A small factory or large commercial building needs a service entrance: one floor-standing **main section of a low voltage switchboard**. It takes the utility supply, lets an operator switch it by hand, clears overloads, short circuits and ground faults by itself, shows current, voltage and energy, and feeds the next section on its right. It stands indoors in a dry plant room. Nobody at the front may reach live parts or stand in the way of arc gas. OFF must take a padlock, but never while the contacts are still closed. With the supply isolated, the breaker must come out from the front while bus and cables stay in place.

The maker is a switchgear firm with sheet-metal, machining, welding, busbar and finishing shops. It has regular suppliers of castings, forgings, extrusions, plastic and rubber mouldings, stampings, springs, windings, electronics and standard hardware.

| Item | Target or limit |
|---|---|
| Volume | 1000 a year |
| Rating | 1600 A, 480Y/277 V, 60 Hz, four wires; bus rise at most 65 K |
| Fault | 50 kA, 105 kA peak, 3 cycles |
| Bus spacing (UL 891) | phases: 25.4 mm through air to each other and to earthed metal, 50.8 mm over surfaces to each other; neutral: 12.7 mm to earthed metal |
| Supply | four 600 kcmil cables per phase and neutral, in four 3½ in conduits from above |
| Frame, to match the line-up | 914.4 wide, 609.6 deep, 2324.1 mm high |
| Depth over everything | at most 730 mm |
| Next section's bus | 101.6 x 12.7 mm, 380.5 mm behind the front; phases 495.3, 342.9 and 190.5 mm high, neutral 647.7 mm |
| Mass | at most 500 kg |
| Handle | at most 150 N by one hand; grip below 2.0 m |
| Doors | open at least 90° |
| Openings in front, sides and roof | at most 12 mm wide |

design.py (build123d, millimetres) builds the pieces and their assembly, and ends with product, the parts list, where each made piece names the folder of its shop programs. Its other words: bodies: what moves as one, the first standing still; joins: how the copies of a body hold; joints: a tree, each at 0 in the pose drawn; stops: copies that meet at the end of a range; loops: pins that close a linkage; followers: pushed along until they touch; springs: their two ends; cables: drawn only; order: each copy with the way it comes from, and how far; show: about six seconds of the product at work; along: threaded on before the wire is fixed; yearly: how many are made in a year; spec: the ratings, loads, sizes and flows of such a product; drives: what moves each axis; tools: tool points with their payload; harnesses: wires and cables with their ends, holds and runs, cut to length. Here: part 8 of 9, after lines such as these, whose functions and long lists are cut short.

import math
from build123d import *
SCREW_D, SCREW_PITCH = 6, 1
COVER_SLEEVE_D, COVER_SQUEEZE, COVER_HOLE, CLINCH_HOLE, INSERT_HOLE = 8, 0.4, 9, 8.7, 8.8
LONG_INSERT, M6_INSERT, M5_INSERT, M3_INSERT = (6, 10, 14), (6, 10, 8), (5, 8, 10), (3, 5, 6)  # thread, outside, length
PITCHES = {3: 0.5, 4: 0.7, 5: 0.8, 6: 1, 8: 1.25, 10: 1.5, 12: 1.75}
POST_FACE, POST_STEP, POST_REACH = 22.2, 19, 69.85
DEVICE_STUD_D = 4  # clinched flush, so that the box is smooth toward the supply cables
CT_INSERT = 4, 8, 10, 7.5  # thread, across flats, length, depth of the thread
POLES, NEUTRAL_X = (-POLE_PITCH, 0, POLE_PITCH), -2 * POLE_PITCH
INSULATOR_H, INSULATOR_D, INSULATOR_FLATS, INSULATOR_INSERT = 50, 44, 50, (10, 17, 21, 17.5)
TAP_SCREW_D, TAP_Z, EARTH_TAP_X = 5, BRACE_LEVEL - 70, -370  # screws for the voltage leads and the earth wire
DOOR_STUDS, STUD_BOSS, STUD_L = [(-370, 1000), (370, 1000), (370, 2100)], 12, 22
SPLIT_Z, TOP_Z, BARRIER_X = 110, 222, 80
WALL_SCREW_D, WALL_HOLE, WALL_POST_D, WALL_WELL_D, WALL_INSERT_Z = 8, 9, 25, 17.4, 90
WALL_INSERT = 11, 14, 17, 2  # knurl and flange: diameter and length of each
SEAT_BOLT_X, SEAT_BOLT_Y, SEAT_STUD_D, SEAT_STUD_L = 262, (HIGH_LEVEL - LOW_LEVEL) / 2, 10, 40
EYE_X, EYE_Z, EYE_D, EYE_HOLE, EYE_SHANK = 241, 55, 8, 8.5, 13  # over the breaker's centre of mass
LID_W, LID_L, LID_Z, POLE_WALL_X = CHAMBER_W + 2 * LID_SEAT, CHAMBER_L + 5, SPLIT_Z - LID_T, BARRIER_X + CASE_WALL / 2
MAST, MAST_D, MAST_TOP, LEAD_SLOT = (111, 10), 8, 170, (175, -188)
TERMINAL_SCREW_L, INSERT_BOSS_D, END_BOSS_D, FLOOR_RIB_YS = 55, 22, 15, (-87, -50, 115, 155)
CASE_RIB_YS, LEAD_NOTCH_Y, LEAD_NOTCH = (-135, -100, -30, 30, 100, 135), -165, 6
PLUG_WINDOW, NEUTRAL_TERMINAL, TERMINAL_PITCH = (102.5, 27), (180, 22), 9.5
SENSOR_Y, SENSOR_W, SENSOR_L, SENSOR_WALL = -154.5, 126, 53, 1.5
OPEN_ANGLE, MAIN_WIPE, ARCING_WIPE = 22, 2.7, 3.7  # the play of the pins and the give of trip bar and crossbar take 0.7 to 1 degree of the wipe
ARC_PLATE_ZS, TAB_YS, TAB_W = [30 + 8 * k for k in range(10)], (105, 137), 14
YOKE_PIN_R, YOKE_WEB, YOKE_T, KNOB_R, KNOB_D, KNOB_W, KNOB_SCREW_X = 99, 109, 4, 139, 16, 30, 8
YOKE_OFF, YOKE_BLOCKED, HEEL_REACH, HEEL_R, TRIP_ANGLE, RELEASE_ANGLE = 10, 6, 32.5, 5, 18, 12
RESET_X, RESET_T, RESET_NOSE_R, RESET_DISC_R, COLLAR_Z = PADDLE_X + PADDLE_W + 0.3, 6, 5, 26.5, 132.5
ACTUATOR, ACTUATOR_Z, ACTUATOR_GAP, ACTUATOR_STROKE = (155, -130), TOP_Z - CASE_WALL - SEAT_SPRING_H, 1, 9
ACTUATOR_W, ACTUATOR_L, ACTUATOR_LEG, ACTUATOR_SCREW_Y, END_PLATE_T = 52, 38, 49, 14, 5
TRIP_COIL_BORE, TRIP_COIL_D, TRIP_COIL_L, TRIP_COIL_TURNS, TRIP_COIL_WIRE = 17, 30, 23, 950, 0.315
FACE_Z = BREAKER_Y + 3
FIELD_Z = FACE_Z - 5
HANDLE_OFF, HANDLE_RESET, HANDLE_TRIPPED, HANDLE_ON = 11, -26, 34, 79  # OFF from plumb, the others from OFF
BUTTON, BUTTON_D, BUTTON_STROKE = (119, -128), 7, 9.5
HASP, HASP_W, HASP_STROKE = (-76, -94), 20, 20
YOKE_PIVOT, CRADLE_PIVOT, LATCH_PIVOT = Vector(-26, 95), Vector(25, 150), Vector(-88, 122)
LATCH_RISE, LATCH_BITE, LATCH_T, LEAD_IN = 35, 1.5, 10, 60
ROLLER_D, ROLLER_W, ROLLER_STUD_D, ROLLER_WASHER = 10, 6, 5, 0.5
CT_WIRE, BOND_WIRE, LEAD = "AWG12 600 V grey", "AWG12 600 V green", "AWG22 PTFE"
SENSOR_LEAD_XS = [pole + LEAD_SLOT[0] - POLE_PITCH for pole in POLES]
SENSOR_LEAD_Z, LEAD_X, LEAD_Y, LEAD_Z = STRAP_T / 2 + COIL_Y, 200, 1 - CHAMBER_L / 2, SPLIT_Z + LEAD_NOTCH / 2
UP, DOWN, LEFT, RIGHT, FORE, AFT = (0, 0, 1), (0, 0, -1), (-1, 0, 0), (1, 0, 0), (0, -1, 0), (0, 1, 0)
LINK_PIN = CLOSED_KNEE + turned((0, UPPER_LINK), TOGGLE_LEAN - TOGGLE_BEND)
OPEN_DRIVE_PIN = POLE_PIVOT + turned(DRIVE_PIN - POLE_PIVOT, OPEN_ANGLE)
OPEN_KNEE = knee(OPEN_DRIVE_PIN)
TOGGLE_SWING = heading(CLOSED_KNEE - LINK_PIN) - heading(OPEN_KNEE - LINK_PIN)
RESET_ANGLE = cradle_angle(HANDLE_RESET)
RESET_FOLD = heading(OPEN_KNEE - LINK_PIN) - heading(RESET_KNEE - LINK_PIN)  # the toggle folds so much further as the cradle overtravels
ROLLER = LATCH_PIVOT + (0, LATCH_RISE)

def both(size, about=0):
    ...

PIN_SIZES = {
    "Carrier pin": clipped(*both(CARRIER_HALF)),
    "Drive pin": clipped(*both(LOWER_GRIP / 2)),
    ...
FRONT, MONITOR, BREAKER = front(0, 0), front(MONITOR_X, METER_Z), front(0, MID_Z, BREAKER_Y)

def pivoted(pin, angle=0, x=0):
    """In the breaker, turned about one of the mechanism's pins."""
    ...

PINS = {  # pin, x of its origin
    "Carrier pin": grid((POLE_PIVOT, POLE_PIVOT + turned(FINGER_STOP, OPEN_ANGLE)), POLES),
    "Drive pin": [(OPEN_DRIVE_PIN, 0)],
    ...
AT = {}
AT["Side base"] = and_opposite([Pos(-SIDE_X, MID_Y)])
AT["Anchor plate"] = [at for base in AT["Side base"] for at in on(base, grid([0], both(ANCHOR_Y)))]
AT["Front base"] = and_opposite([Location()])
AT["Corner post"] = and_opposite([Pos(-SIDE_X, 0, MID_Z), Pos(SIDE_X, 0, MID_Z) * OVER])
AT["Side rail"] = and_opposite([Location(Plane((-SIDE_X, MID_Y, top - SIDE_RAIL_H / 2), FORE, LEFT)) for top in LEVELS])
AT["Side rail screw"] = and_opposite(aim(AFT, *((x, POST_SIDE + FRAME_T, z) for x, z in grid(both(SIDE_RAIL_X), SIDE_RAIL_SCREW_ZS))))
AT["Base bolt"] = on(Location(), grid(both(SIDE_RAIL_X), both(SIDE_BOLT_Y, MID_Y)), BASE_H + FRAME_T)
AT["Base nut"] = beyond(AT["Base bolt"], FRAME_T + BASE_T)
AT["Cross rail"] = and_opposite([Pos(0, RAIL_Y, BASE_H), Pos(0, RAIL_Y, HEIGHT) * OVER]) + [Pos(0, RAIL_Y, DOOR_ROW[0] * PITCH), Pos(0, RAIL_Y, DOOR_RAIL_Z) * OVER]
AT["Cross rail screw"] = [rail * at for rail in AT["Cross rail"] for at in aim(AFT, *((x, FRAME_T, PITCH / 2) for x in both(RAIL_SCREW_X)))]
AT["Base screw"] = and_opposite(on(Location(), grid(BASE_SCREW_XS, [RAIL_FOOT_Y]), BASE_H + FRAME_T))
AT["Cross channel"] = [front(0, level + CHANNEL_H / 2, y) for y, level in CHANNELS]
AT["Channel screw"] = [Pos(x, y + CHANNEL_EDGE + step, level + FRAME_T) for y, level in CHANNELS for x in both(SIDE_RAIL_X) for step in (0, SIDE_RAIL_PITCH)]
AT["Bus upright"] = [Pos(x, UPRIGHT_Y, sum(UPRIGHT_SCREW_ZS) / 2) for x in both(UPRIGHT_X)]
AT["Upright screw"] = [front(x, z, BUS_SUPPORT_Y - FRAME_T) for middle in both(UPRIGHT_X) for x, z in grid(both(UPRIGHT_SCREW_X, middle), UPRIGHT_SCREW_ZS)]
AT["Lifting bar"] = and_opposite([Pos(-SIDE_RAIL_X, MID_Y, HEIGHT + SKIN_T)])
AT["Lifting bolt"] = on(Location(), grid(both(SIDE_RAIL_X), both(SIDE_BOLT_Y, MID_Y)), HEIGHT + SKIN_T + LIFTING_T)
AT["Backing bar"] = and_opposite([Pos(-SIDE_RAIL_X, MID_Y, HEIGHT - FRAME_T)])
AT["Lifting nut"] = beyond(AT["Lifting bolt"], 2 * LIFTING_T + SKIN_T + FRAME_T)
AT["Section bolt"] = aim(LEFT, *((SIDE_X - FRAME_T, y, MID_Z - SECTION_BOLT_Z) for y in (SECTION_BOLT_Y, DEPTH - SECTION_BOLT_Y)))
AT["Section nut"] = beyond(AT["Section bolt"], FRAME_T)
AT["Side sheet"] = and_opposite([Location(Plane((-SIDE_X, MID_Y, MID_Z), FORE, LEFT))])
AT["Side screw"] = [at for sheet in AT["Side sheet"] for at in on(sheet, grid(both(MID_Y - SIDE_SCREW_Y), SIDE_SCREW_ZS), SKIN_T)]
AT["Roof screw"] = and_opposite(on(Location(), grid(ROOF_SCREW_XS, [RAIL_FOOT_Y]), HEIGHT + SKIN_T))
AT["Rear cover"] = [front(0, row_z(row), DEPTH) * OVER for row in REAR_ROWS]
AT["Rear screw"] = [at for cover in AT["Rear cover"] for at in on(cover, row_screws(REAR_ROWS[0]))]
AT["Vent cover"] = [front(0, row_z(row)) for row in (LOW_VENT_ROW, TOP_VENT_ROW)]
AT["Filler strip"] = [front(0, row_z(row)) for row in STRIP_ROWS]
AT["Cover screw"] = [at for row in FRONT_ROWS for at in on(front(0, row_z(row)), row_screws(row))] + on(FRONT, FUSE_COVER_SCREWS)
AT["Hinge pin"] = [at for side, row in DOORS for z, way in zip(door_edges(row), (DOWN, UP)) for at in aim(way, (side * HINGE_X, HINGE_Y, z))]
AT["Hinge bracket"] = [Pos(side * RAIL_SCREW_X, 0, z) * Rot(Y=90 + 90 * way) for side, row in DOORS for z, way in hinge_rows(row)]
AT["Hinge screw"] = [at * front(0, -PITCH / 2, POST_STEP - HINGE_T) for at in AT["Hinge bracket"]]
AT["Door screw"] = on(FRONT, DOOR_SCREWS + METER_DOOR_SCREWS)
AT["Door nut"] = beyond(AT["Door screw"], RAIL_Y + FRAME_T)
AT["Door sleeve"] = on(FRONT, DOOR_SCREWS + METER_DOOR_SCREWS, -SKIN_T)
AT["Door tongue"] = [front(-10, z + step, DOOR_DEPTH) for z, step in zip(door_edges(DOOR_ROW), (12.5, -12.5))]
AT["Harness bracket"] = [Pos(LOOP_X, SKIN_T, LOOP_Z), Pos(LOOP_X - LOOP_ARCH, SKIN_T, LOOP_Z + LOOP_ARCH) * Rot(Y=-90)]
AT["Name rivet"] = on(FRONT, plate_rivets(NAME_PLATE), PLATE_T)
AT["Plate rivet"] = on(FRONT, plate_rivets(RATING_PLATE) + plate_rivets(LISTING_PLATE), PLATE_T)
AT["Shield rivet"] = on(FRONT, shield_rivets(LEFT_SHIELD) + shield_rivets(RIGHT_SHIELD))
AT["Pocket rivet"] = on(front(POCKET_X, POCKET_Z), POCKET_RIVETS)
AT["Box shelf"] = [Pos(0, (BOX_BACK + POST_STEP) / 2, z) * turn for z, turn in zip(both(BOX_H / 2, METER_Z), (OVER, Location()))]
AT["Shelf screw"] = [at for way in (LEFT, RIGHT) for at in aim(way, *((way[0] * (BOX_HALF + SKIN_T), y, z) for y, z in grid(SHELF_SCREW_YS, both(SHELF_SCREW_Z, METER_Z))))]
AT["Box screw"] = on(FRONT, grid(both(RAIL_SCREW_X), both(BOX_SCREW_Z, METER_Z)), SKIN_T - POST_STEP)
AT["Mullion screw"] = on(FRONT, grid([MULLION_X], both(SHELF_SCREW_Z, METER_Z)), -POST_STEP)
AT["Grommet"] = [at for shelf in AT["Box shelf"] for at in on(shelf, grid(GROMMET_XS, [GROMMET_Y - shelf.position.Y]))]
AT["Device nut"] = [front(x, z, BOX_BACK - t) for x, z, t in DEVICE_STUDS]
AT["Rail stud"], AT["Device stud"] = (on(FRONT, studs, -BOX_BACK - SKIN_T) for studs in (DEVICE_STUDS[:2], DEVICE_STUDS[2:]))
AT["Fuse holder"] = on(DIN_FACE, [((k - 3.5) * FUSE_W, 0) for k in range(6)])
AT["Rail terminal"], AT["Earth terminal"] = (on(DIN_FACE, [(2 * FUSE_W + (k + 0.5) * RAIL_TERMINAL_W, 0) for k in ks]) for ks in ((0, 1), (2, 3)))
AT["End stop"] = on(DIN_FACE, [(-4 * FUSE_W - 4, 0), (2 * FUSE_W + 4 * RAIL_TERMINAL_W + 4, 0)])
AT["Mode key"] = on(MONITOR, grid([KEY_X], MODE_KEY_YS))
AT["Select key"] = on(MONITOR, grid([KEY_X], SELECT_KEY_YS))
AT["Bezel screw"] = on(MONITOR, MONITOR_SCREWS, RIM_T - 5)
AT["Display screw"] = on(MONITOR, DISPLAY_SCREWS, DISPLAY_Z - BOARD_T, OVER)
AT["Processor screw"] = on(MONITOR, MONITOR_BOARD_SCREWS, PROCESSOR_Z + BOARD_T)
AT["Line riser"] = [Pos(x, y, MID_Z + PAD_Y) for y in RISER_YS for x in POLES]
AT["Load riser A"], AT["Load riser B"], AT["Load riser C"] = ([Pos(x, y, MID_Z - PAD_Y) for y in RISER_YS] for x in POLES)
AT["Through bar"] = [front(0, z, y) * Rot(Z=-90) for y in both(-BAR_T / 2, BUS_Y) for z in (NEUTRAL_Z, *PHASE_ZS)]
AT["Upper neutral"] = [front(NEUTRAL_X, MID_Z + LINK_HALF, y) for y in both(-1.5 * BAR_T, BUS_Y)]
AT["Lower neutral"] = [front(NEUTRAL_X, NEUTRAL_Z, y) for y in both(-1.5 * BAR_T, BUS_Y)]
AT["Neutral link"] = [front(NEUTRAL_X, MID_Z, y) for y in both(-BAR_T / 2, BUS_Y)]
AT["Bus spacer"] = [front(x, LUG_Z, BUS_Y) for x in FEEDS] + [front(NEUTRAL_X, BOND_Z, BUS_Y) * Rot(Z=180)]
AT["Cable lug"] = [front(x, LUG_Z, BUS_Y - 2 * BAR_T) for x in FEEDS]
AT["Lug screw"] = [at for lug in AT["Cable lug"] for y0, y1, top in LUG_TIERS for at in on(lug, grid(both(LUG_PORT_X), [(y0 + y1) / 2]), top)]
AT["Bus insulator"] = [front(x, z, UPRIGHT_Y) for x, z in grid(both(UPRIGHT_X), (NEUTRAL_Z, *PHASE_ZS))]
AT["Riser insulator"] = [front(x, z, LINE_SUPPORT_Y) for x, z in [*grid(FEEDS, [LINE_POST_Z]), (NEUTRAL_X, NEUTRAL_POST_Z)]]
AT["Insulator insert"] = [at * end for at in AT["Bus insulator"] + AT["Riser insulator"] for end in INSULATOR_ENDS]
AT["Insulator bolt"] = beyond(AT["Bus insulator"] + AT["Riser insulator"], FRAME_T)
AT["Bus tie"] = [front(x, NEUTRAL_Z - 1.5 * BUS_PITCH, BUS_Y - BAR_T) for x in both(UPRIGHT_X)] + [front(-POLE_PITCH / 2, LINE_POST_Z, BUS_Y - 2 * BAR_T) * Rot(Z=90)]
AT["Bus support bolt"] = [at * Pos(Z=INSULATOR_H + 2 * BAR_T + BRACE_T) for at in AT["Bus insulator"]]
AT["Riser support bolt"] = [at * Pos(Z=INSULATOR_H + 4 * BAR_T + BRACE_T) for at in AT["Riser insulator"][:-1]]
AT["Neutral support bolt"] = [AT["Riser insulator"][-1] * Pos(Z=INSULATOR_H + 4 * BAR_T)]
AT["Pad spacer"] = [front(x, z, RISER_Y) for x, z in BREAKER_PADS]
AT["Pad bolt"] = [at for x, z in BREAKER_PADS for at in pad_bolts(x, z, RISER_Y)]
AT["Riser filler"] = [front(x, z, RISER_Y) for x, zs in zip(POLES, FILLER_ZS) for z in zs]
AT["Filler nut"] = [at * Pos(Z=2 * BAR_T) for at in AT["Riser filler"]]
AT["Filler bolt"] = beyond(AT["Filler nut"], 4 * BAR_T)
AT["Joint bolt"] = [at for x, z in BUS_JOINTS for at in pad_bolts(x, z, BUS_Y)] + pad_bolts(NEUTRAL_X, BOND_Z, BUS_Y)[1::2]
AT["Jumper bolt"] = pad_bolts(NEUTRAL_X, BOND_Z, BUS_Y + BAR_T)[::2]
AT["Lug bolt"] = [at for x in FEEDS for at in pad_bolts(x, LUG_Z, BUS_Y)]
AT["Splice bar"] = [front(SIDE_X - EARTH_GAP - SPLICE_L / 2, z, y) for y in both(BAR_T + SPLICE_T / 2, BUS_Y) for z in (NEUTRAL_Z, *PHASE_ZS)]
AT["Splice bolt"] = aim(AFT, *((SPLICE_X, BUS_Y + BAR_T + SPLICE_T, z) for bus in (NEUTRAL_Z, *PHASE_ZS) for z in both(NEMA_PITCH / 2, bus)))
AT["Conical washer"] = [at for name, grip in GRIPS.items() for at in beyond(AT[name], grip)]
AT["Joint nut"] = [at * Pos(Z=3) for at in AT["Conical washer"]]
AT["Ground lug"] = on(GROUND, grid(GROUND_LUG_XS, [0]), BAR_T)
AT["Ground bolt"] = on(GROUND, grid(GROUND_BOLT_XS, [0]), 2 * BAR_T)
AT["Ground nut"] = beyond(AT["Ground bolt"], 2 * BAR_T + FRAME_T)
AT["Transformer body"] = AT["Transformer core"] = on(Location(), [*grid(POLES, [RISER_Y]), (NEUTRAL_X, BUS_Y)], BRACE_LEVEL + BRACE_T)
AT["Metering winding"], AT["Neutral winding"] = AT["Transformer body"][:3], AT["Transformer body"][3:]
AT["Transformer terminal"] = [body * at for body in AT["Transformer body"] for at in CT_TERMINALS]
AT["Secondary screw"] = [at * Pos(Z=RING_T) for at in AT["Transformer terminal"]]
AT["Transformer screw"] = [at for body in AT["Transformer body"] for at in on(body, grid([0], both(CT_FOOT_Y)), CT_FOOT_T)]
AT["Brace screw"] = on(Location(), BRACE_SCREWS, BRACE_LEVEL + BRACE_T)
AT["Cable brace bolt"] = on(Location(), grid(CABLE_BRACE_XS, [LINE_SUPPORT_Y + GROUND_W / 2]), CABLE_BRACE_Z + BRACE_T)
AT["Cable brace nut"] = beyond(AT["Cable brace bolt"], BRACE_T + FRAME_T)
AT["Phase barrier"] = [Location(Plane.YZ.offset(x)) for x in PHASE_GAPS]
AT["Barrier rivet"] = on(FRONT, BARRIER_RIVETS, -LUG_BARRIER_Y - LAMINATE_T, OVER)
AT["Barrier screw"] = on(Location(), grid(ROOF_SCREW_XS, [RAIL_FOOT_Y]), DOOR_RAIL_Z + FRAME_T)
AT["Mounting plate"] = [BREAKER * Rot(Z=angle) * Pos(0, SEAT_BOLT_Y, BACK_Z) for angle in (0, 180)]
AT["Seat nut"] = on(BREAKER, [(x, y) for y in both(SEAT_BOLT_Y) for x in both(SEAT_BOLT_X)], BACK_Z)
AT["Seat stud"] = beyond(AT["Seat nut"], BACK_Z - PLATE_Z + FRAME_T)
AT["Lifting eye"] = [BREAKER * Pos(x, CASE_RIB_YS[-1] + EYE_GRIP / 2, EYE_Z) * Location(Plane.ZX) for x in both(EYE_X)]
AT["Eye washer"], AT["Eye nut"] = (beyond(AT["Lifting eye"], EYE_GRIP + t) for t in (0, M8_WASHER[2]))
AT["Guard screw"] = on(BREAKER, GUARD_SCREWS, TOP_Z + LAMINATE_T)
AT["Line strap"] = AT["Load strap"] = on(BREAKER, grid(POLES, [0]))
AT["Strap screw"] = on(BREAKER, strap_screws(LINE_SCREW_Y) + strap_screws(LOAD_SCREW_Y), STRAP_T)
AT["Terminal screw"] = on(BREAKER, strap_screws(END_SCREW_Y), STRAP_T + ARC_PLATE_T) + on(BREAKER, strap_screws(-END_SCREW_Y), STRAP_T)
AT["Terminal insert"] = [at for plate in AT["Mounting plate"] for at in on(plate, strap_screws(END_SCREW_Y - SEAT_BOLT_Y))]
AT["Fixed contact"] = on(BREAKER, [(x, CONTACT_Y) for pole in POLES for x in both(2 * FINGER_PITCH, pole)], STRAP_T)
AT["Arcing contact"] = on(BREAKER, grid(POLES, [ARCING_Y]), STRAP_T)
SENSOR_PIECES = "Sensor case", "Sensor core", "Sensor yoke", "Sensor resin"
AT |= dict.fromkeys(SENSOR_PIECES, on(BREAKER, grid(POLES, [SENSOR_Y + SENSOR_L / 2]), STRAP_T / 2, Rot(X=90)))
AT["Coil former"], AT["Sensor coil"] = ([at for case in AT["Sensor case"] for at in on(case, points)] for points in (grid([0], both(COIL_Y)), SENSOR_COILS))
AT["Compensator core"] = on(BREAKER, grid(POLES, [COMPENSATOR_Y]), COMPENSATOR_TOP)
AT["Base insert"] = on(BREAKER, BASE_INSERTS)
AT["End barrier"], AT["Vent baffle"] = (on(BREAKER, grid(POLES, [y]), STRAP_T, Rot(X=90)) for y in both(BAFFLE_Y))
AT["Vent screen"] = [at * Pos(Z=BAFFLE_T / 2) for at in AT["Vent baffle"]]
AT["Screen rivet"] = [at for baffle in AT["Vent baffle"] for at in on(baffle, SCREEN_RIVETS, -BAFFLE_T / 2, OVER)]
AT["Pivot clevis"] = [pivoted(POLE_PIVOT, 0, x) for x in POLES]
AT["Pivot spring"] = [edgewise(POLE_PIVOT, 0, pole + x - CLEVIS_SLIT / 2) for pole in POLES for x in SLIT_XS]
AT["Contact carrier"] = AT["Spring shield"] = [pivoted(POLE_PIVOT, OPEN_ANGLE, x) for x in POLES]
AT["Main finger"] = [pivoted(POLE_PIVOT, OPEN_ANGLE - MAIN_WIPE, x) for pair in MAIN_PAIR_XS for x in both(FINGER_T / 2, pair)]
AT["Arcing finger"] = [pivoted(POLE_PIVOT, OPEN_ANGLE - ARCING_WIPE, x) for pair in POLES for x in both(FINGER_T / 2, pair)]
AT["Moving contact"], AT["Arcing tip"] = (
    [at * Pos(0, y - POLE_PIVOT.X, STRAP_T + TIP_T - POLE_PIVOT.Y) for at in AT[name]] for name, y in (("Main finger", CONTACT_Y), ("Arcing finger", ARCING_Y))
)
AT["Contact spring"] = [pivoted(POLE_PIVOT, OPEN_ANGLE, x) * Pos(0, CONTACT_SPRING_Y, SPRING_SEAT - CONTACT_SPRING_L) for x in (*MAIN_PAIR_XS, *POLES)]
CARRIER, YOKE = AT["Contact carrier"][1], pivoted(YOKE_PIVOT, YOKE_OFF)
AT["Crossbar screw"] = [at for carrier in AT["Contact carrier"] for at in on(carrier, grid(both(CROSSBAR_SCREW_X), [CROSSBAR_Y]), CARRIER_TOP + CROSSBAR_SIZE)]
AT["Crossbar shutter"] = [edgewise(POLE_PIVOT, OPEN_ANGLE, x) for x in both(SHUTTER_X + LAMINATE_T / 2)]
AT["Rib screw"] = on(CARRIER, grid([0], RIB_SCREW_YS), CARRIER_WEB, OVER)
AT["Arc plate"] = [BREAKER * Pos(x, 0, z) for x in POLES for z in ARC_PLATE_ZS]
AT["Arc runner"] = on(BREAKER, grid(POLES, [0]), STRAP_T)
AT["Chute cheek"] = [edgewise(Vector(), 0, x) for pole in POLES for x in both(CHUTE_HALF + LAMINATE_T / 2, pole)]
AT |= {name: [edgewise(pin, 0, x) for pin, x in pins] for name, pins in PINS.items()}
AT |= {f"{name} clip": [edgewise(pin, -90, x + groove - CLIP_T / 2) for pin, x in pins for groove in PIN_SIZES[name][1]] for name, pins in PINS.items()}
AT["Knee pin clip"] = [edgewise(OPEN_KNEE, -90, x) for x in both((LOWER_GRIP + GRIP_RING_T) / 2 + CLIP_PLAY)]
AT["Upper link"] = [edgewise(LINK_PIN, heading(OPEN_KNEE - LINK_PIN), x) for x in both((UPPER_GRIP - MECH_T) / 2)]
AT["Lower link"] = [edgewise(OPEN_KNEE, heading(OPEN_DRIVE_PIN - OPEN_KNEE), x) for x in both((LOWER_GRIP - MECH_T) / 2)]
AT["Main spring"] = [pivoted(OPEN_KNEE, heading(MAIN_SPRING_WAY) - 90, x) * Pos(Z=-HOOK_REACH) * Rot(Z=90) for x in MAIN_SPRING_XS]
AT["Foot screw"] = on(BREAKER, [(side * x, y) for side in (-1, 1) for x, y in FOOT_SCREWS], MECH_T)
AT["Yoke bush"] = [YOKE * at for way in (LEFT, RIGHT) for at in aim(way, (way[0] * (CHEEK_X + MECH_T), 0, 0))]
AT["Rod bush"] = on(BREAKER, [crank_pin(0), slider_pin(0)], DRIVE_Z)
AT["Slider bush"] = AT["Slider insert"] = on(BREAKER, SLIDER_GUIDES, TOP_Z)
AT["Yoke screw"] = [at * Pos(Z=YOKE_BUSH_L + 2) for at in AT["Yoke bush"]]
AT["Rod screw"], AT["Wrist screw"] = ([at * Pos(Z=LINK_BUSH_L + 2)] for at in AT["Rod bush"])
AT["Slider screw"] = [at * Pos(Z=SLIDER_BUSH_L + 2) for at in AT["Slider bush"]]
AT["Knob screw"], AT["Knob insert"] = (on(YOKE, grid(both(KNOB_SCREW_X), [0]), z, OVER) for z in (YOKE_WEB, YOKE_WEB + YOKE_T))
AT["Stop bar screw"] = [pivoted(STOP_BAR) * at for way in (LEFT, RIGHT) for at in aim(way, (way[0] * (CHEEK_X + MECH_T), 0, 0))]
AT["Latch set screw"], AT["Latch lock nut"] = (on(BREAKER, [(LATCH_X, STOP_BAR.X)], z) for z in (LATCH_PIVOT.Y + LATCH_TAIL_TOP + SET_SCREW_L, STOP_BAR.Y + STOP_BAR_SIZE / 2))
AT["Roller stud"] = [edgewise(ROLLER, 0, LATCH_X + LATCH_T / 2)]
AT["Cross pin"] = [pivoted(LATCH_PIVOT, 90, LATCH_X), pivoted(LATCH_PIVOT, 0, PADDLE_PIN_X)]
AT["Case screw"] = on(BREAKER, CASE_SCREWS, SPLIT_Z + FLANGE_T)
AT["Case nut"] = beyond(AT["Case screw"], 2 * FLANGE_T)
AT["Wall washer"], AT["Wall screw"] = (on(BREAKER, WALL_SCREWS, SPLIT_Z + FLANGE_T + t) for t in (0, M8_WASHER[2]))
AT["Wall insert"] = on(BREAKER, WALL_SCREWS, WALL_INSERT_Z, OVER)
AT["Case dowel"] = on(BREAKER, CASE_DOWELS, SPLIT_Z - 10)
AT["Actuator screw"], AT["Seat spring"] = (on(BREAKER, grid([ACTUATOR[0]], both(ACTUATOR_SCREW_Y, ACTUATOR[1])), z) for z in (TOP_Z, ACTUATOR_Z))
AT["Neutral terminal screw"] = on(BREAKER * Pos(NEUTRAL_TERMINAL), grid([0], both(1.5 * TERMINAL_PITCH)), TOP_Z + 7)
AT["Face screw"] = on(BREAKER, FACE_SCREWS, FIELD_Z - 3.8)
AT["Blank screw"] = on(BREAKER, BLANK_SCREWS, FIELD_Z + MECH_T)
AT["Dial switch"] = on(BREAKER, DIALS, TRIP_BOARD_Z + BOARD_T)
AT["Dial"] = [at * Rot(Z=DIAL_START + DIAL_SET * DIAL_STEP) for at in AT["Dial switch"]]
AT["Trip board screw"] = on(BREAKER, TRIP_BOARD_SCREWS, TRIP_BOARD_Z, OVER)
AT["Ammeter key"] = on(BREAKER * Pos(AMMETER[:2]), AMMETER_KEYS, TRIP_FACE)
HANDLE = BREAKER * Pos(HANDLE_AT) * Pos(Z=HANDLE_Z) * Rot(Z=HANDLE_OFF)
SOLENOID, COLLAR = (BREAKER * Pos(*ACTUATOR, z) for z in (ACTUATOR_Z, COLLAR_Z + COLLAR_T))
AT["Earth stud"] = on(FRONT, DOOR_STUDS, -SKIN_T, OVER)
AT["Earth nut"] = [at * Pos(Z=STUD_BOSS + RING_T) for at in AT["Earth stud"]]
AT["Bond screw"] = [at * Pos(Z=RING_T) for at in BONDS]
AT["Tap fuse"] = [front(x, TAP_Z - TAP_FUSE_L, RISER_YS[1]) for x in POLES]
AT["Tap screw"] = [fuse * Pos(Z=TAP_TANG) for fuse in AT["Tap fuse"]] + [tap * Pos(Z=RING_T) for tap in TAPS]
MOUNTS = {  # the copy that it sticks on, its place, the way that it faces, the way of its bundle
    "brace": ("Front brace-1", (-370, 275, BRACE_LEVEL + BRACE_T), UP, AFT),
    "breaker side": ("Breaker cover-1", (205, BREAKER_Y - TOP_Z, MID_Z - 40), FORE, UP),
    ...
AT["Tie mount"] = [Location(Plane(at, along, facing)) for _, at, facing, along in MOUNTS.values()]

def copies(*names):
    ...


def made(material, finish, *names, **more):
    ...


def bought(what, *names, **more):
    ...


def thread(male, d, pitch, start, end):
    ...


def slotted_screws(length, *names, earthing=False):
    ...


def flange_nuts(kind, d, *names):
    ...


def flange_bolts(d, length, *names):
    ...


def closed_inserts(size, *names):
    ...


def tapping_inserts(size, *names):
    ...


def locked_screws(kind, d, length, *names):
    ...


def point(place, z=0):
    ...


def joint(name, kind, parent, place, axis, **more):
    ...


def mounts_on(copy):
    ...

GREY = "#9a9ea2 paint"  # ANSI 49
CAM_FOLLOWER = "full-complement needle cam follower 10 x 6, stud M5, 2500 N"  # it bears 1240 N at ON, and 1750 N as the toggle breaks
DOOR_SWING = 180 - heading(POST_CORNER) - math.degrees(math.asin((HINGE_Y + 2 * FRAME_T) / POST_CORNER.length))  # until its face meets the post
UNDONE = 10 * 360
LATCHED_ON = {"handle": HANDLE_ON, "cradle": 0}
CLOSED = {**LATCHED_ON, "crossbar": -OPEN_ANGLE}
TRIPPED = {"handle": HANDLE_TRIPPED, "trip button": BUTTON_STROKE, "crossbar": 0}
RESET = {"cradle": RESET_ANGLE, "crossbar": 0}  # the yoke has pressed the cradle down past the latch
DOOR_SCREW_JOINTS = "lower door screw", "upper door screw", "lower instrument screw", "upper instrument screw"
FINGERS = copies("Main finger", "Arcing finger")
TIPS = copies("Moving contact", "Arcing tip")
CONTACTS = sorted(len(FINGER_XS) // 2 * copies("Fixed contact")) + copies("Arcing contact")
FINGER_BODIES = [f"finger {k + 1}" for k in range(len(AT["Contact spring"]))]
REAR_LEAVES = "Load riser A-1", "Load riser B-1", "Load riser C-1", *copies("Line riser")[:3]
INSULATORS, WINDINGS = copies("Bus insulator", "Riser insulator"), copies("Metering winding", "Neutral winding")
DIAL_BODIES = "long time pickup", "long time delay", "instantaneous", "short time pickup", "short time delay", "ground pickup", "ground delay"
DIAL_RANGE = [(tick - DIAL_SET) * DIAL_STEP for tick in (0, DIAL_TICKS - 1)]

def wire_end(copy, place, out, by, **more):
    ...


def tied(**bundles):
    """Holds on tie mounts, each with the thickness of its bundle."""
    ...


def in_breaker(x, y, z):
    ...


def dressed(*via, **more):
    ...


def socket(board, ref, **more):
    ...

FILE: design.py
TRIP_HARNESSES = [
    {
        "name": "Sensors",
        "after": "Frame pin-1",  # the lid's slot is open at its edge, and comes down over the right sensor's leads
        "ends": {
            **{
                phase: wire_end(copy, BREAKER * Pos(x, SENSOR_Y - SENSOR_L / 2, SENSOR_LEAD_Z), DOWN, "lead", row=RIGHT, pitch=2)
                for phase, copy, x in zip("ABC", copies("Sensor resin"), SENSOR_LEAD_XS)
            },
            "trip unit": socket("Trip board", "J1", fitted_in_place=True),
        },
        "holds": {
            **{f"notch {k}": {"by": "glue", "on": "Breaker base-1", "at": in_breaker(x, LEAD_NOTCH_Y, LEAD_Z), "along": RIGHT} for k, x in enumerate(both(POLE_WALL_X), 1)},
            "lead slot": {"by": "glue", "on": "Pole lid-1", "at": in_breaker(*LEAD_SLOT, SPLIT_Z), "along": FORE, "after": "Pole lid-1"},
            **{name: {"by": "glue", "on": "Pole lid-1", "at": in_breaker(LEAD_X, y, LEAD_Z), "along": UP, "after": "Pole lid-1"} for name, y in (("join", -140), ("lid", -90))},
            "mast": {"tie": "Pole lid-1", "at": in_breaker(MAST[0] + MAST_D / 2 + 3, MAST[1], MAST_TOP - 10), "along": FORE, "after": "Pole lid-1"},
        },
        "runs": [
            *(
                dressed(phase, in_breaker(x, LEAD_Y, SENSOR_LEAD_Z), in_breaker(x, LEAD_Y, 60), in_breaker(x, *turn), hold, cover="sleeve")
                for phase, x, turn, hold in zip("ABC", SENSOR_LEAD_XS, (*2 * [(LEAD_NOTCH_Y, LEAD_Z)], (LEAD_SLOT[1], 90)), ("notch 1", "notch 2", "lead slot"))
            ),
            dressed("notch 1", "notch 2", in_breaker(LEAD_X, LEAD_NOTCH_Y, LEAD_Z), "join", cover="sleeve"),
            dressed("lead slot", in_breaker(*LEAD_SLOT, 124), in_breaker(LEAD_X, -178, 120), "join"),
            dressed("join", "lid", in_breaker(LEAD_X, -72, LEAD_Z), in_breaker(LEAD_X, -45, 135), in_breaker(MAST[0] + MAST_D / 2 + 3, MAST[1], 135), "mast", cover="sleeve"),
            {"via": ["mast", 130, in_breaker(105, -15, 190), "trip unit"], "cover": "sleeve"},
        ],
        "wires": [
            [net, f"{phase}.{end}", f"trip unit.{2 * k + end}", f"{LEAD} {colour}", 0.4]
            for k, phase in enumerate("ABC") for end, net, colour in ((1, f"S{phase}", "red"), (2, "STAR", "black"))
        ],
    },
    {
        "name": "Actuator",
        "after": mounts_on("Breaker cover-1")[-1],
        "ends": {"coil": wire_end("Trip coil-1", SOLENOID * Pos(0, TRIP_COIL_D / 2, -16), UP, "lead", row=RIGHT, pitch=2), "trip unit": socket("Trip board", "J2")},
        "holds": tied(breaker_ceiling=3),
        "runs": [["coil", 73, "breaker ceiling", 130, in_breaker(120, 0, 185), "trip unit"]],
        "wires": [["+24V", "coil.1", "trip unit.1", f"{LEAD} red", 1], ["FIRE", "coil.2", "trip unit.2", f"{LEAD} blue", 1]],
    },
    {
        "name": "Neutral input",
        "after": mounts_on("Breaker cover-1")[-1],
        "ends": {
            "tails": wire_end("Neutral terminal-1", BREAKER * Pos(*NEUTRAL_TERMINAL, TOP_Z - 12), AFT, "solder", row=UP, pitch=TERMINAL_PITCH),
            "trip unit": socket("Trip board", "J3"),
        },
        "runs": [["tails", 150, in_breaker(145, 22, 165), "trip unit"]],
        "wires": [["SN", "tails.1", "trip unit.1", f"{LEAD} white", 0.4], ["STAR", "tails.2", "trip unit.3", f"{LEAD} black", 0.4]],
    },
]

product = {
    "name": "Low-voltage switchboard, 1600 A main section",
    "yearly": 1000,
    "pieces": {
        **made("mild steel S235", GREY, "Side base", "Anchor plate", "Front base", "Lifting bar", "Backing bar", "Door tongue", "Door sleeve", "Hinge pin"),
        **made("steel DC01", GREY, "Corner post", "Side rail", "Cross rail", "Cross channel", "Bus upright", "Side sheet", "Roof", "Rear cover", "Barrier angle"),
        **made("steel DC01", GREY, "Kick cover", "Tall blank", "Middle blank", "Short blank", "Name strip", "Vent cover", "Filler strip", "Fuse cover"),
        **made("steel DC01", GREY, "Left door", "Right door", "Instrument door", "Hinge bracket", "Harness bracket", "Card pocket", "Box wrapper", "Box shelf", "Mullion"),
        **made("aluminium 5052-H32", "black paint", "Name plate", "Listing plate"),
        **made("aluminium 5052-H32", "aluminium", "Rating plate"),
        **made("GPO-3 laminate", "#a3352b plastic", "Left arc shield", "Right arc shield", "Front brace", "Rear brace", "Mounting plate", "Chute cheek"),
        **made("GPO-3 laminate", "#a3352b plastic", "Phase barrier", "Lug barrier", "Terminal guard", "Bus tie", "Cable brace", "End barrier", "Crossbar shutter"),
        **made("PC-ABS V0", "#4c4c52 plastic", "Monitor bezel", "Monitor case"),
        **made("acrylic", "#a3182b plastic", "Display window"),
        **made("polyester film", "#4c4c52 plastic", "Face overlay"),
        **made("silicone", "#e6cf4a rubber", "Mode key", folder="monitor_key"),
        **made("silicone", "#4682c8 rubber", "Select key", folder="monitor_key"),
        **made("silicone", "grey rubber", "Ammeter key"),
        **made("FR4", "green plastic", "Display board", "Processor board", "Trip board"),
        **made("copper ETP", "tin", "Line riser", "Load riser A", "Load riser B", "Load riser C", "Through bar", "Upper neutral", "Lower neutral"),
        **made("copper ETP", "tin", "Neutral link", "Splice bar", "Bus spacer", "Pad spacer", "Riser filler", "Ground bus", "Ground link", "Bonding jumper"),
        **made("copper ETP", "silver", "Line strap", "Load strap", "Main finger", "Arcing finger"),
        **made("copper CuCr1Zr", "silver", "Pivot clevis"),
        **made("aluminium 6061-T6", "tin", "Cable lug"),
        **made("silver contact AgSnO2", "silver", "Fixed contact"),
        **made("silver contact AgNi", "silver", "Moving contact"),
        **made("tungsten-copper contact", "bronze", "Arcing contact", "Arcing tip"),
        **made("PBT-GF30 V0", "black plastic", "Sensor case"),
        **made("PA6 V0", "white plastic", "Bobbin"),
        **made("grain-oriented electrical steel", "bright steel", "Transformer core"),
        **made("electrical steel M270-35A", "bright steel", "Sensor core", "Sensor yoke", "Compensator core"),
        **made("insulation winding", "#c9b27c plastic", "Coil former"),
        **made("copper winding", "copper", "Sensor coil", "Trip coil", "Metering winding", "Neutral winding"),
        **made("cast epoxy", "#5a4632 plastic", "Sensor resin", "Transformer body"),
        **made("SMC", "black plastic", "Breaker base", "Breaker cover", "Pole lid", "Left hood", "Middle hood"),
        **made("BMC", "black plastic", "Yoke knob", "Trip paddle", "Handle", "Spring shield"),
        **made("BMC", "#6b1f1a plastic", "Trip button"),
        **made("BMC", "#a3352b plastic", "Bus insulator", "Riser insulator", folder="insulator"),
        **made("BMC", "#17181c plastic", "Escutcheon"),
        **made("G10 laminate", "#8a9a5b plastic", "Crossbar", "Slider", "Reset lever", "Vent baffle"),
        **made("stainless steel 304", "stainless steel", "Contact carrier", "Drive rib"),
        **made("steel DC01", "nickel", "Arc plate", "Arc runner", set=True),
        **made("steel DC01", "nickel", "Vent screen"),
        **made("mild steel S235", "zinc steel", "Left side plate", "Right side plate", "Yoke", "End plate", "Stop bar"),
        **made("steel DC01", "zinc steel", "Actuator frame", set=True),
        **made("free-cutting steel 11SMnPb30", "nickel", "Pole piece", "Plunger"),
        **made("structural steel S355", "zinc steel", "Crank", "Drive rod", "Handle shaft"),
        **made("structural steel S355", "blackened steel", "Cradle hub", "Cradle stop"),
        **made("alloy steel 42CrMo4", "blackened steel", "Cradle", "Latch", "Upper link", "Lower link", "Knee spacer", "Padlock hasp", *PINS),

        **made("free-cutting steel 11SMnPb30", "zinc steel", "Slider bush", "Yoke bush"),
        **made("free-cutting steel 11SMnPb30", "zinc steel", "Rod bush", folder="link_bush"),
        **made("spring steel", "blackened steel", "Main spring", "Contact spring", "Latch spring", "Firing spring", "Button spring"),
        **made("steel DC01", "blackened steel", "Interlock blank"),
        **made("PC V0", "#34353a plastic", "Trip case"),
        **made("PA6 V0", "#34353a plastic", "Handle cap"),
        **made("PC V0", "black plastic", "Rating plug", "Ammeter case"),
        **slotted_screws(12, "Side rail screw", "Cross rail screw", "Base screw", "Channel screw", "Upright screw", "Side screw", "Roof screw", earthing=True),
        **slotted_screws(12, "Shelf screw", "Box screw", "Mullion screw", "Barrier screw", "Hinge screw", earthing=True),
        **slotted_screws(12, "Bond screw"),
        **slotted_screws(20, "Brace screw"),
        **slotted_screws(30, "Door screw"),
        **slotted_screws(TERMINAL_SCREW_L, "Terminal screw"),
        **locked_screws("slotted hex washer head", 6, 12, "Rod screw"),
        **locked_screws("slotted hex washer head", 6, 16, "Wrist screw", "Foot screw"),
        **locked_screws("slotted hex washer head", 6, 22, "Slider screw"),
        **locked_screws("slotted hex washer head", 6, 25, "Strap screw"),
        **locked_screws("slotted hex washer head", 6, 35, "Crossbar screw", "Case screw"),
        **locked_screws("hexagon head", 6, 10, "Yoke screw"),
        **locked_screws("socket cap", 6, 12, "Rib screw", "Stop bar screw"),
        **locked_screws("socket cap", 6, 16, "Handle screw"),
        **locked_screws("socket cap", WALL_SCREW_D, 35, "Wall screw"),
        **locked_screws("low pan head", 5, 12, "Knob screw"),
        **locked_screws("pan head", 4, 16, "Actuator screw"),
        **bought(
            "panel screw M6 x 25, fully threaded, with a captive sleeve 8 x 18.6, slotted hex washer head, serrated to earth the cover", "Cover screw", "Rear screw",
            material="steel", finish="zinc steel", threads=[thread(True, SCREW_D, SCREW_PITCH, (0, 0, COVER_SQUEEZE - POST_STEP), (0, 0, -POST_STEP - 6))],
        ),
        **bought("CLINCH M6", "Door nut"),
        **bought("ISO7089 M6", "Handle washer"),
        **flange_bolts(10, 16, "Base bolt", "Insulator bolt"),
        **flange_bolts(10, 30, "Lifting bolt", "Ground bolt", "Cable brace bolt"),
        **flange_bolts(10, 40, "Bus support bolt", "Neutral support bolt", "Filler bolt"),
        **flange_bolts(10, 50, "Riser support bolt"),
        **flange_bolts(12, 45, "Joint bolt"),
        **flange_bolts(12, 50, "Jumper bolt", "Splice bolt"),
        **flange_bolts(12, 55, "Lug bolt"),
        **bought(
            "ribbed-neck bolt M12 x 55, class 8.8, zinc plated", "Pad bolt", material="steel, class 8.8", finish="zinc steel",
            threads=[thread(True, 12, PITCHES[12], (0, 0, -20), (0, 0, -55))],
        ),
        **bought(
            "heavy-duty self-clinching stud M10 x 40", "Seat stud", material="steel, class 8.8", finish="zinc steel",
            threads=[thread(True, SEAT_STUD_D, PITCHES[SEAT_STUD_D], (0, 0, -4), (0, 0, -SEAT_STUD_L))],
        ),
        **bought(
            "eye bolt DIN580 M8, 140 kg, steel C15E, zinc-plated", "Lifting eye", material="forged steel C15E", finish="zinc steel", grams=47,
            threads=[thread(True, EYE_D, 1.25, (0, 0, 0), (0, 0, -EYE_SHANK))],
        ),
        **bought("ISO4032 M10", "Base nut", "Lifting nut", "Seat nut", "Filler nut"),
        **bought("ISO4032 M12", "Joint nut"),
        **bought("ISO4017 M8x30", "Section bolt"),
        **bought("ISO4032 M8", "Section nut", "Eye nut"),
        **bought("ISO7089 M8", "Eye washer", "Wall washer"),
        **bought("ISO4026 M20x20", "Lug screw"),
        **bought("ISO4026 M5x25", "Latch set screw"),
        **bought("ISO7045 M4x6", "Secondary screw"),
        **bought("ISO4762 M3x40", "Trip case screw", finish="blackened steel"),
        **bought("TAPPING 2.9x9.5", "Display screw", "Processor screw", "Trip board screw"),
        **bought("STUD M4x8", "Rail stud"),
        **bought("STUD M4x12", "Device stud"),
        **flange_nuts("serrated", DEVICE_STUD_D, "Device nut"),
        **flange_nuts("serrated", 10, "Ground nut", "Cable brace nut"),  # the teeth go through the channel's paint, and bond the frame to the ground bus
        **flange_nuts("plain", SCREW_D, "Case nut"),
        **bought(
            "flanged press-in threaded insert M8, knurled 11 x 14, flange 17 x 2", "Wall insert", material="steel", finish="zinc steel",
            threads=[thread(False, WALL_SCREW_D, PITCHES[WALL_SCREW_D], (0, 0, WALL_INSERT[3]), (0, 0, -WALL_INSERT[1]))],
        ),
        **bought("TAPPING 4.2x13", "Blank screw", finish="blackened steel"),
        **bought("TAPPING 4.2x13", "Guard screw"),
        **tapping_inserts(M3_INSERT, "Trip case insert"),
        **tapping_inserts(M6_INSERT, "Terminal insert", "Slider insert"),
        **tapping_inserts(M5_INSERT, "Knob insert"),
        **tapping_inserts(LONG_INSERT, "Base insert"),
        **bought("TAPPING 4.2x19", "Transformer screw", "Neutral terminal screw"),
        **bought("TAPPING 4.2x25", "Bezel screw", finish="blackened steel"),
        **bought("TAPPING 4.2x38", "Face screw", finish="blackened steel"),
        **bought("ISO2338 6x16", "Case dowel"),
        **bought("hardened dowel pin 8 m6 x 50, steel, ISO 8734", "Handle pin", material="bearing steel 100Cr6", finish="bright steel", grams=19.6),
        **bought("ISO2338 8x14", "Toggle stop"),
        **bought(
            "slotted spring pin ISO 8752 3 x 20, heavy duty, 6.32 kN", "Cross pin", "Knee cross pin", "Stop pin",
            material="spring steel", finish="blackened steel", grams=0.66, flexible=True,
        ),
        **bought("curved spring washer 10.5 x 22 x 0.5, 3 high, 100 N at 2", "Pivot spring", material="spring steel", finish="blackened steel", grams=1.2),
        **bought("disc spring stack, six of 12 x 4.2 x 0.4 in series, 140 N", "Seat spring", material="spring steel", finish="blackened steel", grams=1.9, flexible=True),
        **bought(
            CAM_FOLLOWER, "Roller stud", material="bearing steel", finish="bright steel", grams=3,
            threads=[thread(True, ROLLER_STUD_D, 0.8, (0, 0, 0), (0, 0, -LATCH_T))],
        ),
        **bought(CAM_FOLLOWER, "Latch roller", material="bearing steel", finish="bright steel", grams=2.7),
        **bought("DIN6799 8", *(f"{name} clip" for name in PINS if PIN_SIZES[name][1])),
        **bought("grip ring clip 10 x 1.2, for a shaft without a groove", "Knee pin clip", material="spring steel", finish="blackened steel", grams=1),
        **bought("wave spring washer 20 x 28 x 0.3, for 20 mm shaft, 40 N", "Wave washer", material="spring steel", finish="bright steel", grams=0.7, flexible=True),
        **bought("conical spring washer DIN 6796 12", "Conical washer", material="spring steel", finish="zinc steel", grams=12),
        **bought("closed-end blind rivet 4.8 x 8, dome head", "Name rivet", material="aluminium", finish="aluminium", set=True),
        **bought("closed-end blind rivet 4.8 x 11, dome head", "Barrier rivet", material="aluminium", finish="aluminium", set=True),
        **bought("closed-end blind rivet 2.4 x 6, dome head", "Plate rivet", material="aluminium", finish="aluminium", set=True),
        **bought("closed-end blind rivet 3.2 x 8, dome head", "Pocket rivet", material="aluminium", finish="aluminium", set=True),
        **bought("closed-end blind rivet 3.2 x 8, dome head, white", "Shield rivet", material="aluminium", finish="white paint", set=True),
        **bought("closed-end blind rivet 3.2 x 12, dome head, stainless", "Screen rivet", material="stainless steel", finish="stainless steel", set=True),
        **bought("rubber grommet for a 30 mm hole, 30 x 24, 2.5 mm panel", "Grommet", material="rubber", finish="black rubber", flexible=True),
        **closed_inserts(INSULATOR_INSERT, "Insulator insert"),
        **closed_inserts(CT_INSERT, "Transformer terminal"),
        **bought("feed-through barrier terminal block, 2 poles, 300 V 15 A", "Neutral terminal", material="PBT-GF30 V0", finish="black plastic", grams=9),
        **bought("set-screw ground lug, 250 kcmil", "Ground lug", material="aluminium", finish="aluminium", grams=50),
        **bought("DIN rail 35 x 7.5, slotted, 220 long", "DIN rail", material="steel", finish="zinc steel"),
        **bought("class CC fuse holder 600 V with 0.5 A time-delay fuse", "Fuse holder", material="PA6-GF30 V0", finish="light grey plastic", grams=60),
        **bought("bus-mounted fuse holder 600 V with 6 A class CC fuse, 200 kA", "Tap fuse", material="PA6-GF30 V0", finish="black plastic", grams=55),
        **bought("feed-through terminal block 10 AWG, 600 V 30 A", "Rail terminal", material="PA6-GF30 V0", finish="light grey plastic", grams=9),
        **bought("earth terminal block 10 AWG, foot clamps the rail", "Earth terminal", material="PA6-GF30 V0", finish="#6fae3a plastic", grams=20),
        **bought("cable tie mount 25 x 25, self-adhesive", "Tie mount", material="PA6", finish="white plastic", grams=1.6),
        **bought(
            "earthing weld stud M5 x 10 on a 12 mm boss", "Earth stud", material="steel", finish="copper",
            threads=[thread(True, TAP_SCREW_D, 0.8, (0, 0, STUD_BOSS), (0, 0, STUD_L))],
        ),
        **bought("ISO4032 M5", "Earth nut", "Latch lock nut"),
        **bought("ISO7045 M5x8", "Tap screw"),
        **bought("end clamp for 35 mm rail", "End stop", material="PA6-GF30 V0", finish="grey plastic", grams=9),
        **bought("shorting terminal block, 6 poles, 600 V 30 A", "Shorting block", material="bakelite", finish="black plastic", grams=220),
        **bought("panel-mounted feed-through terminal block, 3 poles, 600 V 20 A", "Data terminal", material="PA6-GF30 V0", finish="light grey plastic", grams=24),
        **bought("control transformer 480/120 V 100 VA", "Control transformer", material="steel and copper", finish="dark grey paint", grams=2200),
        **bought("disc magnet 20 x 2, Sm2Co17, 1.05 T, 250 C", "Holding magnet", material="magnet SmCo", finish="nickel", grams=5.3),
        **bought("rotary potentiometer 10k, 8 detents", "Dial switch", "Dial", material="PBT-GF30 V0", finish="dark grey plastic", grams=1),
        **bought("elastomer connector strip 21 x 3 x 15", "Display strip", material="silicone", finish="grey rubber", grams=1.1),
        **bought("moulded radial precision resistor 10k 0.1%", "Rating resistor", material="epoxy", finish="black plastic", grams=0.8),
        **bought("socket strip, 2 gold-plated spring contacts 5.08 apart, for 0.6 pins", "Rating socket", material="PBT-GF30 V0", finish="black plastic", grams=0.2),
        **bought("segment LCD glass 21 x 28", "Ammeter display", material="glass", finish="#6f7860 plastic", grams=4),
    },
    "bodies": {
        "frame": [],
        "left door": [*copies("Left door", "Door tongue", "Left arc shield"), *copies("Hinge pin")[:2], *copies("Shield rivet")[:4], "Earth stud-1", "Earth nut-1"],
        "right door": [
            *copies("Right door", "Right arc shield", "Rating plate", "Listing plate", "Plate rivet"),
            *copies("Hinge pin")[2:4], *copies("Shield rivet")[4:], *copies("Door sleeve")[:2], "Earth stud-2", "Earth nut-2",
        ],
        "instrument door": [
            *copies("Instrument door", "Monitor bezel", "Monitor case", "Display window", "Mode key", "Select key", "Display board", "Processor board"),
            *copies("Face overlay", "Bezel screw", "Display screw", "Processor screw", "Harness bracket"), "Earth stud-3", "Earth nut-3",
            *mounts_on("Monitor case-1"), *copies("Hinge pin")[4:], *copies("Door sleeve")[2:],
        ],
        **{body: [copy] for body, copy in zip(DOOR_SCREW_JOINTS, copies("Door screw"))},
        "handle": [*copies("Handle", "Handle cap", "Handle washer", "Handle screw", "Handle shaft", "Handle pin", "Crank", "Wave washer"), "Rod bush-1", "Rod screw-1"],
        "rod": copies("Drive rod"),
        "slider": ["Slider-1", "Rod bush-2", "Wrist screw-1"],
        "yoke": copies("Yoke", "Yoke pin", "Yoke pin clip", "Yoke knob", "Knob insert", "Knob screw"),
        "cradle": copies("Cradle", "Cradle hub", "Toggle stop", "Link pin", "Link pin clip"),
        "toggle": copies("Upper link", "Knee spacer", "Knee pin", "Knee cross pin", "Knee pin clip"),
        "lower links": copies("Lower link"),
        "crossbar": [
            *copies("Crossbar", "Crossbar shutter", "Crossbar screw", "Contact carrier", "Spring shield", "Carrier pin", "Carrier pin clip"),
            *copies("Drive rib", "Rib screw", "Drive pin", "Drive pin clip"),
        ],
        **{body: FINGERS[2 * k : 2 * k + 2] + TIPS[2 * k : 2 * k + 2] for k, body in enumerate(FINGER_BODIES)},
        "trip bar": copies("Trip bar", "Trip bar clip", "Latch", "Roller stud", "Trip paddle", "Cross pin"),
        "latch roller": copies("Latch roller"),
        "trip button": copies("Trip button"),
        "trip actuator": copies("Plunger", "Stop pin"),
        "reset lever": copies("Reset lever"),
        "hasp": copies("Padlock hasp"),
        **{body: [copy] for body, copy in zip(DIAL_BODIES, copies("Dial"))},
    },
    "joins": [
        *([plate, f"Side base-{k // 2 + 1}", "weld"] for k, plate in enumerate(copies("Anchor plate"))),
        *([f"Hinge pin-{2 * k + end}", f"{door}-1", "weld"] for k, door in enumerate(("Left door", "Right door", "Instrument door")) for end in (1, 2)),
        *([f"Door sleeve-{2 * k + end}", f"{door}-1", "weld"] for k, door in enumerate(("Right door", "Instrument door")) for end in (1, 2)),
        *([tongue, "Left door-1", "weld"] for tongue in copies("Door tongue")),
        *([stop, "DIN rail-1", "clamp"] for stop in copies("End stop")),
        *([nut, rail, "press"] for nut, rail in zip(copies("Door nut"), ("Cross rail-5", "Cross rail-6", "Mullion-1", "Mullion-1"))),
        *([stud, f"Cross channel-{k // 2 + 5}", "press"] for k, stud in enumerate(copies("Seat stud"))),
        *([stud, "Box wrapper-1", "press"] for stud in copies("Rail stud", "Device stud")),
        *([insert, "Breaker base-1", "press"] for insert in copies("Wall insert")),
        *([core, "Breaker base-1", "glue"] for core in copies("Compensator core")),
        *([bolt, REAR_LEAVES[k // 4], "press"] for k, bolt in enumerate(copies("Pad bolt"))),
        ["Display window-1", "Monitor bezel-1", "glue"],
        ["Face overlay-1", "Monitor bezel-1", "glue"],
        *([copy, "Instrument door-1", "weld"] for copy in copies("Harness bracket")),
        *([stud, door, "weld"] for stud, door in zip(copies("Earth stud"), copies("Left door", "Right door", "Instrument door"))),
        *([mount, host, "glue"] for mount, (host, *_) in zip(copies("Tie mount"), MOUNTS.values())),
        *([tip, finger, "solder"] for tip, finger in zip(TIPS, FINGERS)),
        *([contact, f"Line strap-{k // 2 + 1}", "braze"] for k, contact in enumerate(copies("Fixed contact"))),
        *([f"{name}-{k}", f"{strap}-{k}", "braze"] for name, strap in (("Arcing contact", "Line strap"), ("Pivot clevis", "Load strap")) for k in (1, 2, 3)),
        *([plate, f"Chute cheek-{2 * (k // len(ARC_PLATE_ZS)) + side}", "stake"] for k, plate in enumerate(copies("Arc plate")) for side in (1, 2)),
        *([runner, f"Chute cheek-{2 * k + side}", "stake"] for k, runner in enumerate(copies("Arc runner")) for side in (1, 2)),
        *([yoke, core, "glue"] for yoke, core in zip(copies("Sensor yoke"), copies("Sensor core"))),
        *([f"Sensor resin-{k * len(POLES) // len(AT[name]) + 1}", copy, "glue"] for name in (*SENSOR_PIECES[:-1], "Coil former", "Sensor coil") for k, copy in enumerate(copies(name))),
        *([INSULATORS[k // 2], insert, "overmould"] for k, insert in enumerate(copies("Insulator insert"))),
        *([body, winding, "overmould"] for body, winding in zip(copies("Transformer body"), WINDINGS)),
        *([winding, core, "linked"] for winding, core in zip(WINDINGS, copies("Transformer core"))),
        *([f"Transformer body-{k // 2 + 1}", terminal, "overmould"] for k, terminal in enumerate(copies("Transformer terminal"))),
        *([WINDINGS[k // 2], terminal, "solder"] for k, terminal in enumerate(copies("Transformer terminal"))),
        *(["Holding magnet-1", copy, "glue"] for copy in copies("Actuator frame", "Pole piece")),
        ["Trip coil-1", "Bobbin-1", "glue"],
        ["Actuator frame-1", "End plate-1", "stake"],
        ["Stop pin-1", "Plunger-1", "press"],
        ["Cradle hub-1", "Cradle-1", "braze"],
        *([link, "Knee spacer-1", "braze"] for link in copies("Upper link")),
        ["Toggle stop-1", "Cradle-1", "braze"],
        ["Knee cross pin-1", "Knee pin-1", "press"],
        *([clip, "Knee pin-1", "clamp"] for clip in copies("Knee pin clip")),
        *([shutter, "Crossbar-1", "glue"] for shutter in copies("Crossbar shutter")),
        *([pin, "Trip bar-1", "press"] for pin in copies("Cross pin")),
        ["Crank-1", "Handle shaft-1", "weld"],
        ["Handle cap-1", "Handle-1", "press"],
        ["Rating plug-1", "Trip case-1", "snap"],
        ["Ammeter case-1", "Trip case-1", "snap"],
        ["Ammeter display-1", "Ammeter case-1", "glue"],
        ["Display strip-1", "Ammeter display-1", "glue"],
        ["Rating resistor-1", "Rating plug-1", "glue"],
        *([switch, "Trip board-1", "solder"] for switch in copies("Dial switch", "Rating socket")),
    ],

    "joints": [
        # The main springs hold the handle, on the cradle's ramp at OFF and on the slider's stop at ON; the washer only steadies it
        joint("handle", "hinge", "frame", HANDLE, FORE, range=[HANDLE_RESET, HANDLE_ON], after=RESET, holds_by=["Wave washer-1", "Escutcheon-1"]),
        joint("rod", "hinge", "handle", AT["Rod bush"][0], FORE),
        joint("slider", "slide", "frame", AT["Slider bush"][1], UP),
        joint("yoke", "hinge", "frame", YOKE, RIGHT),
        joint("cradle", "hinge", "frame", pivoted(CRADLE_PIVOT), RIGHT, range=[-TRIP_ANGLE, RESET_ANGLE], after=TRIPPED),
        joint("toggle", "hinge", "cradle", pivoted(LINK_PIN), RIGHT, range=[-RESET_FOLD, TOGGLE_SWING], after=LATCHED_ON),  # under 0 only while the cradle is reset
        joint("lower links", "hinge", "toggle", pivoted(OPEN_KNEE), RIGHT),
        joint("crossbar", "hinge", "frame", CARRIER, RIGHT, range=[-OPEN_ANGLE, 0], after=LATCHED_ON),
        *(joint(body, "hinge", "crossbar", at, RIGHT, range=[0, 4]) for body, at in zip(FINGER_BODIES, (AT["Main finger"] + AT["Arcing finger"])[::2])),
        joint("trip bar", "hinge", "frame", pivoted(LATCH_PIVOT), RIGHT, range=[0, RELEASE_ANGLE]),
        joint("latch roller", "hinge", "trip bar", pivoted(ROLLER), RIGHT),
        joint("trip button", "slide", "frame", BREAKER * Pos(*BUTTON, FACE_Z), AFT, range=[0, BUTTON_STROKE]),
        joint("trip actuator", "slide", "frame", SOLENOID * Pos(Z=-ACTUATOR_LEG), AFT, range=[0, ACTUATOR_STROKE], after=CLOSED, holds_by=["Plunger-1", "Pole piece-1"]),
        joint("reset lever", "hinge", "frame", pivoted(LATCH_PIVOT, 0, RESET_X), RIGHT, range=[0, RELEASE_ANGLE + 4], after=CLOSED),
        joint("hasp", "slide", "frame", BREAKER * Pos(*HASP, FIELD_Z), FORE, range=[0, HASP_STROKE]),
        *(joint(body, "hinge", "frame", at, FORE, range=DIAL_RANGE, holds_by=[f"Dial-{k + 1}", f"Dial switch-{k + 1}"]) for k, (body, at) in enumerate(zip(DIAL_BODIES, AT["Dial"]))),
        joint("right door", "hinge", "frame", AT["Hinge pin"][2], UP, range=[0, DOOR_SWING], after=dict.fromkeys(DOOR_SCREW_JOINTS[:2], UNDONE)),
        joint("left door", "hinge", "frame", AT["Hinge pin"][0], DOWN, range=[0, DOOR_SWING], after={**dict.fromkeys(DOOR_SCREW_JOINTS[:2], UNDONE), "right door": 90}),
        joint("instrument door", "hinge", "frame", AT["Hinge pin"][4], UP, range=[0, DOOR_SWING], after=dict.fromkeys(DOOR_SCREW_JOINTS[2:], UNDONE)),
        *(joint(name, "screw", "frame", at, FORE, pitch=SCREW_PITCH, range=[0, UNDONE], comes_out=True) for name, at in zip(DOOR_SCREW_JOINTS, AT["Door screw"])),
    ],
    "loops": [
        {"between": ["rod", "slider"], "at": point(AT["Rod bush"][1]), "axis": FORE},
        {"between": ["slider", "yoke"], "type": "slot", "at": point(YOKE, KNOB_R), "axis": RIGHT, "along": FORE},
        {"between": ["lower links", "crossbar"], "at": point(pivoted(OPEN_DRIVE_PIN)), "axis": RIGHT},
    ],
    "followers": [
        {"joint": "trip bar", "between": ["Trip paddle-1", "Trip button-1", "Plunger-1"], "toward": -1},
        {"joint": "reset lever", "between": ["Reset lever-1", "Plunger-1"], "toward": -1},  # it has no spring: the crossbar pushes it, and it the plunger
        *({"joint": body, "between": [tip, contact], "toward": -1} for body, tip, contact in zip(FINGER_BODIES, TIPS[::2], CONTACTS)),
    ],
    "stops": [
        {"joint": "handle", "at": HANDLE_RESET, "between": ["Crank-1", "Breaker cover-1"]},
        {"joint": "handle", "at": HANDLE_ON, "between": ["Slider-1", "Slider bush-1"]},
        {"joint": "cradle", "at": -TRIP_ANGLE, "between": ["Cradle-1", "Cradle stop-1"]},
        {"joint": "crossbar", "at": 0, "between": ["Crossbar-1", "Breaker base-1"]},
        {"joint": "toggle", "at": 0, "between": ["Crossbar-1", "Breaker base-1"]},
        {"joint": "toggle", "at": TOGGLE_SWING, "between": ["Upper link-1", "Toggle stop-1"]},
        {"joint": "trip bar", "at": 0, "between": ["Latch-1", "Latch set screw-1"]},
        {"joint": "trip button", "at": 0, "between": ["Trip button-1", "Escutcheon-1"]},
        {"joint": "trip button", "at": BUTTON_STROKE, "between": ["Trip button-1", "Breaker cover-1"]},
        {"joint": "trip actuator", "at": 0, "between": ["Plunger-1", "Pole piece-1"]},
        {"joint": "trip actuator", "at": ACTUATOR_STROKE, "between": ["Stop pin-1", "End plate-1"]},
        {"joint": "hasp", "at": 0, "between": ["Padlock hasp-1", "Breaker cover-1"]},
        {"joint": "hasp", "at": HASP_STROKE, "between": ["Padlock hasp-1", "Escutcheon-1"]},
        {"joint": "left door", "at": 0, "between": ["Door tongue-1", "Cross rail-5"]},
        {"joint": "right door", "at": 0, "between": ["Door sleeve-1", "Cross rail-5"]},
        {"joint": "instrument door", "at": 0, "between": ["Door sleeve-3", "Mullion-1"]},
        {"joint": "left door", "at": DOOR_SWING, "between": ["Left door-1", "Corner post-1"]},
        {"joint": "right door", "at": DOOR_SWING, "between": ["Right door-1", "Corner post-2"]},
        {"joint": "instrument door", "at": DOOR_SWING, "between": ["Instrument door-1", "Corner post-2"]},
    ],
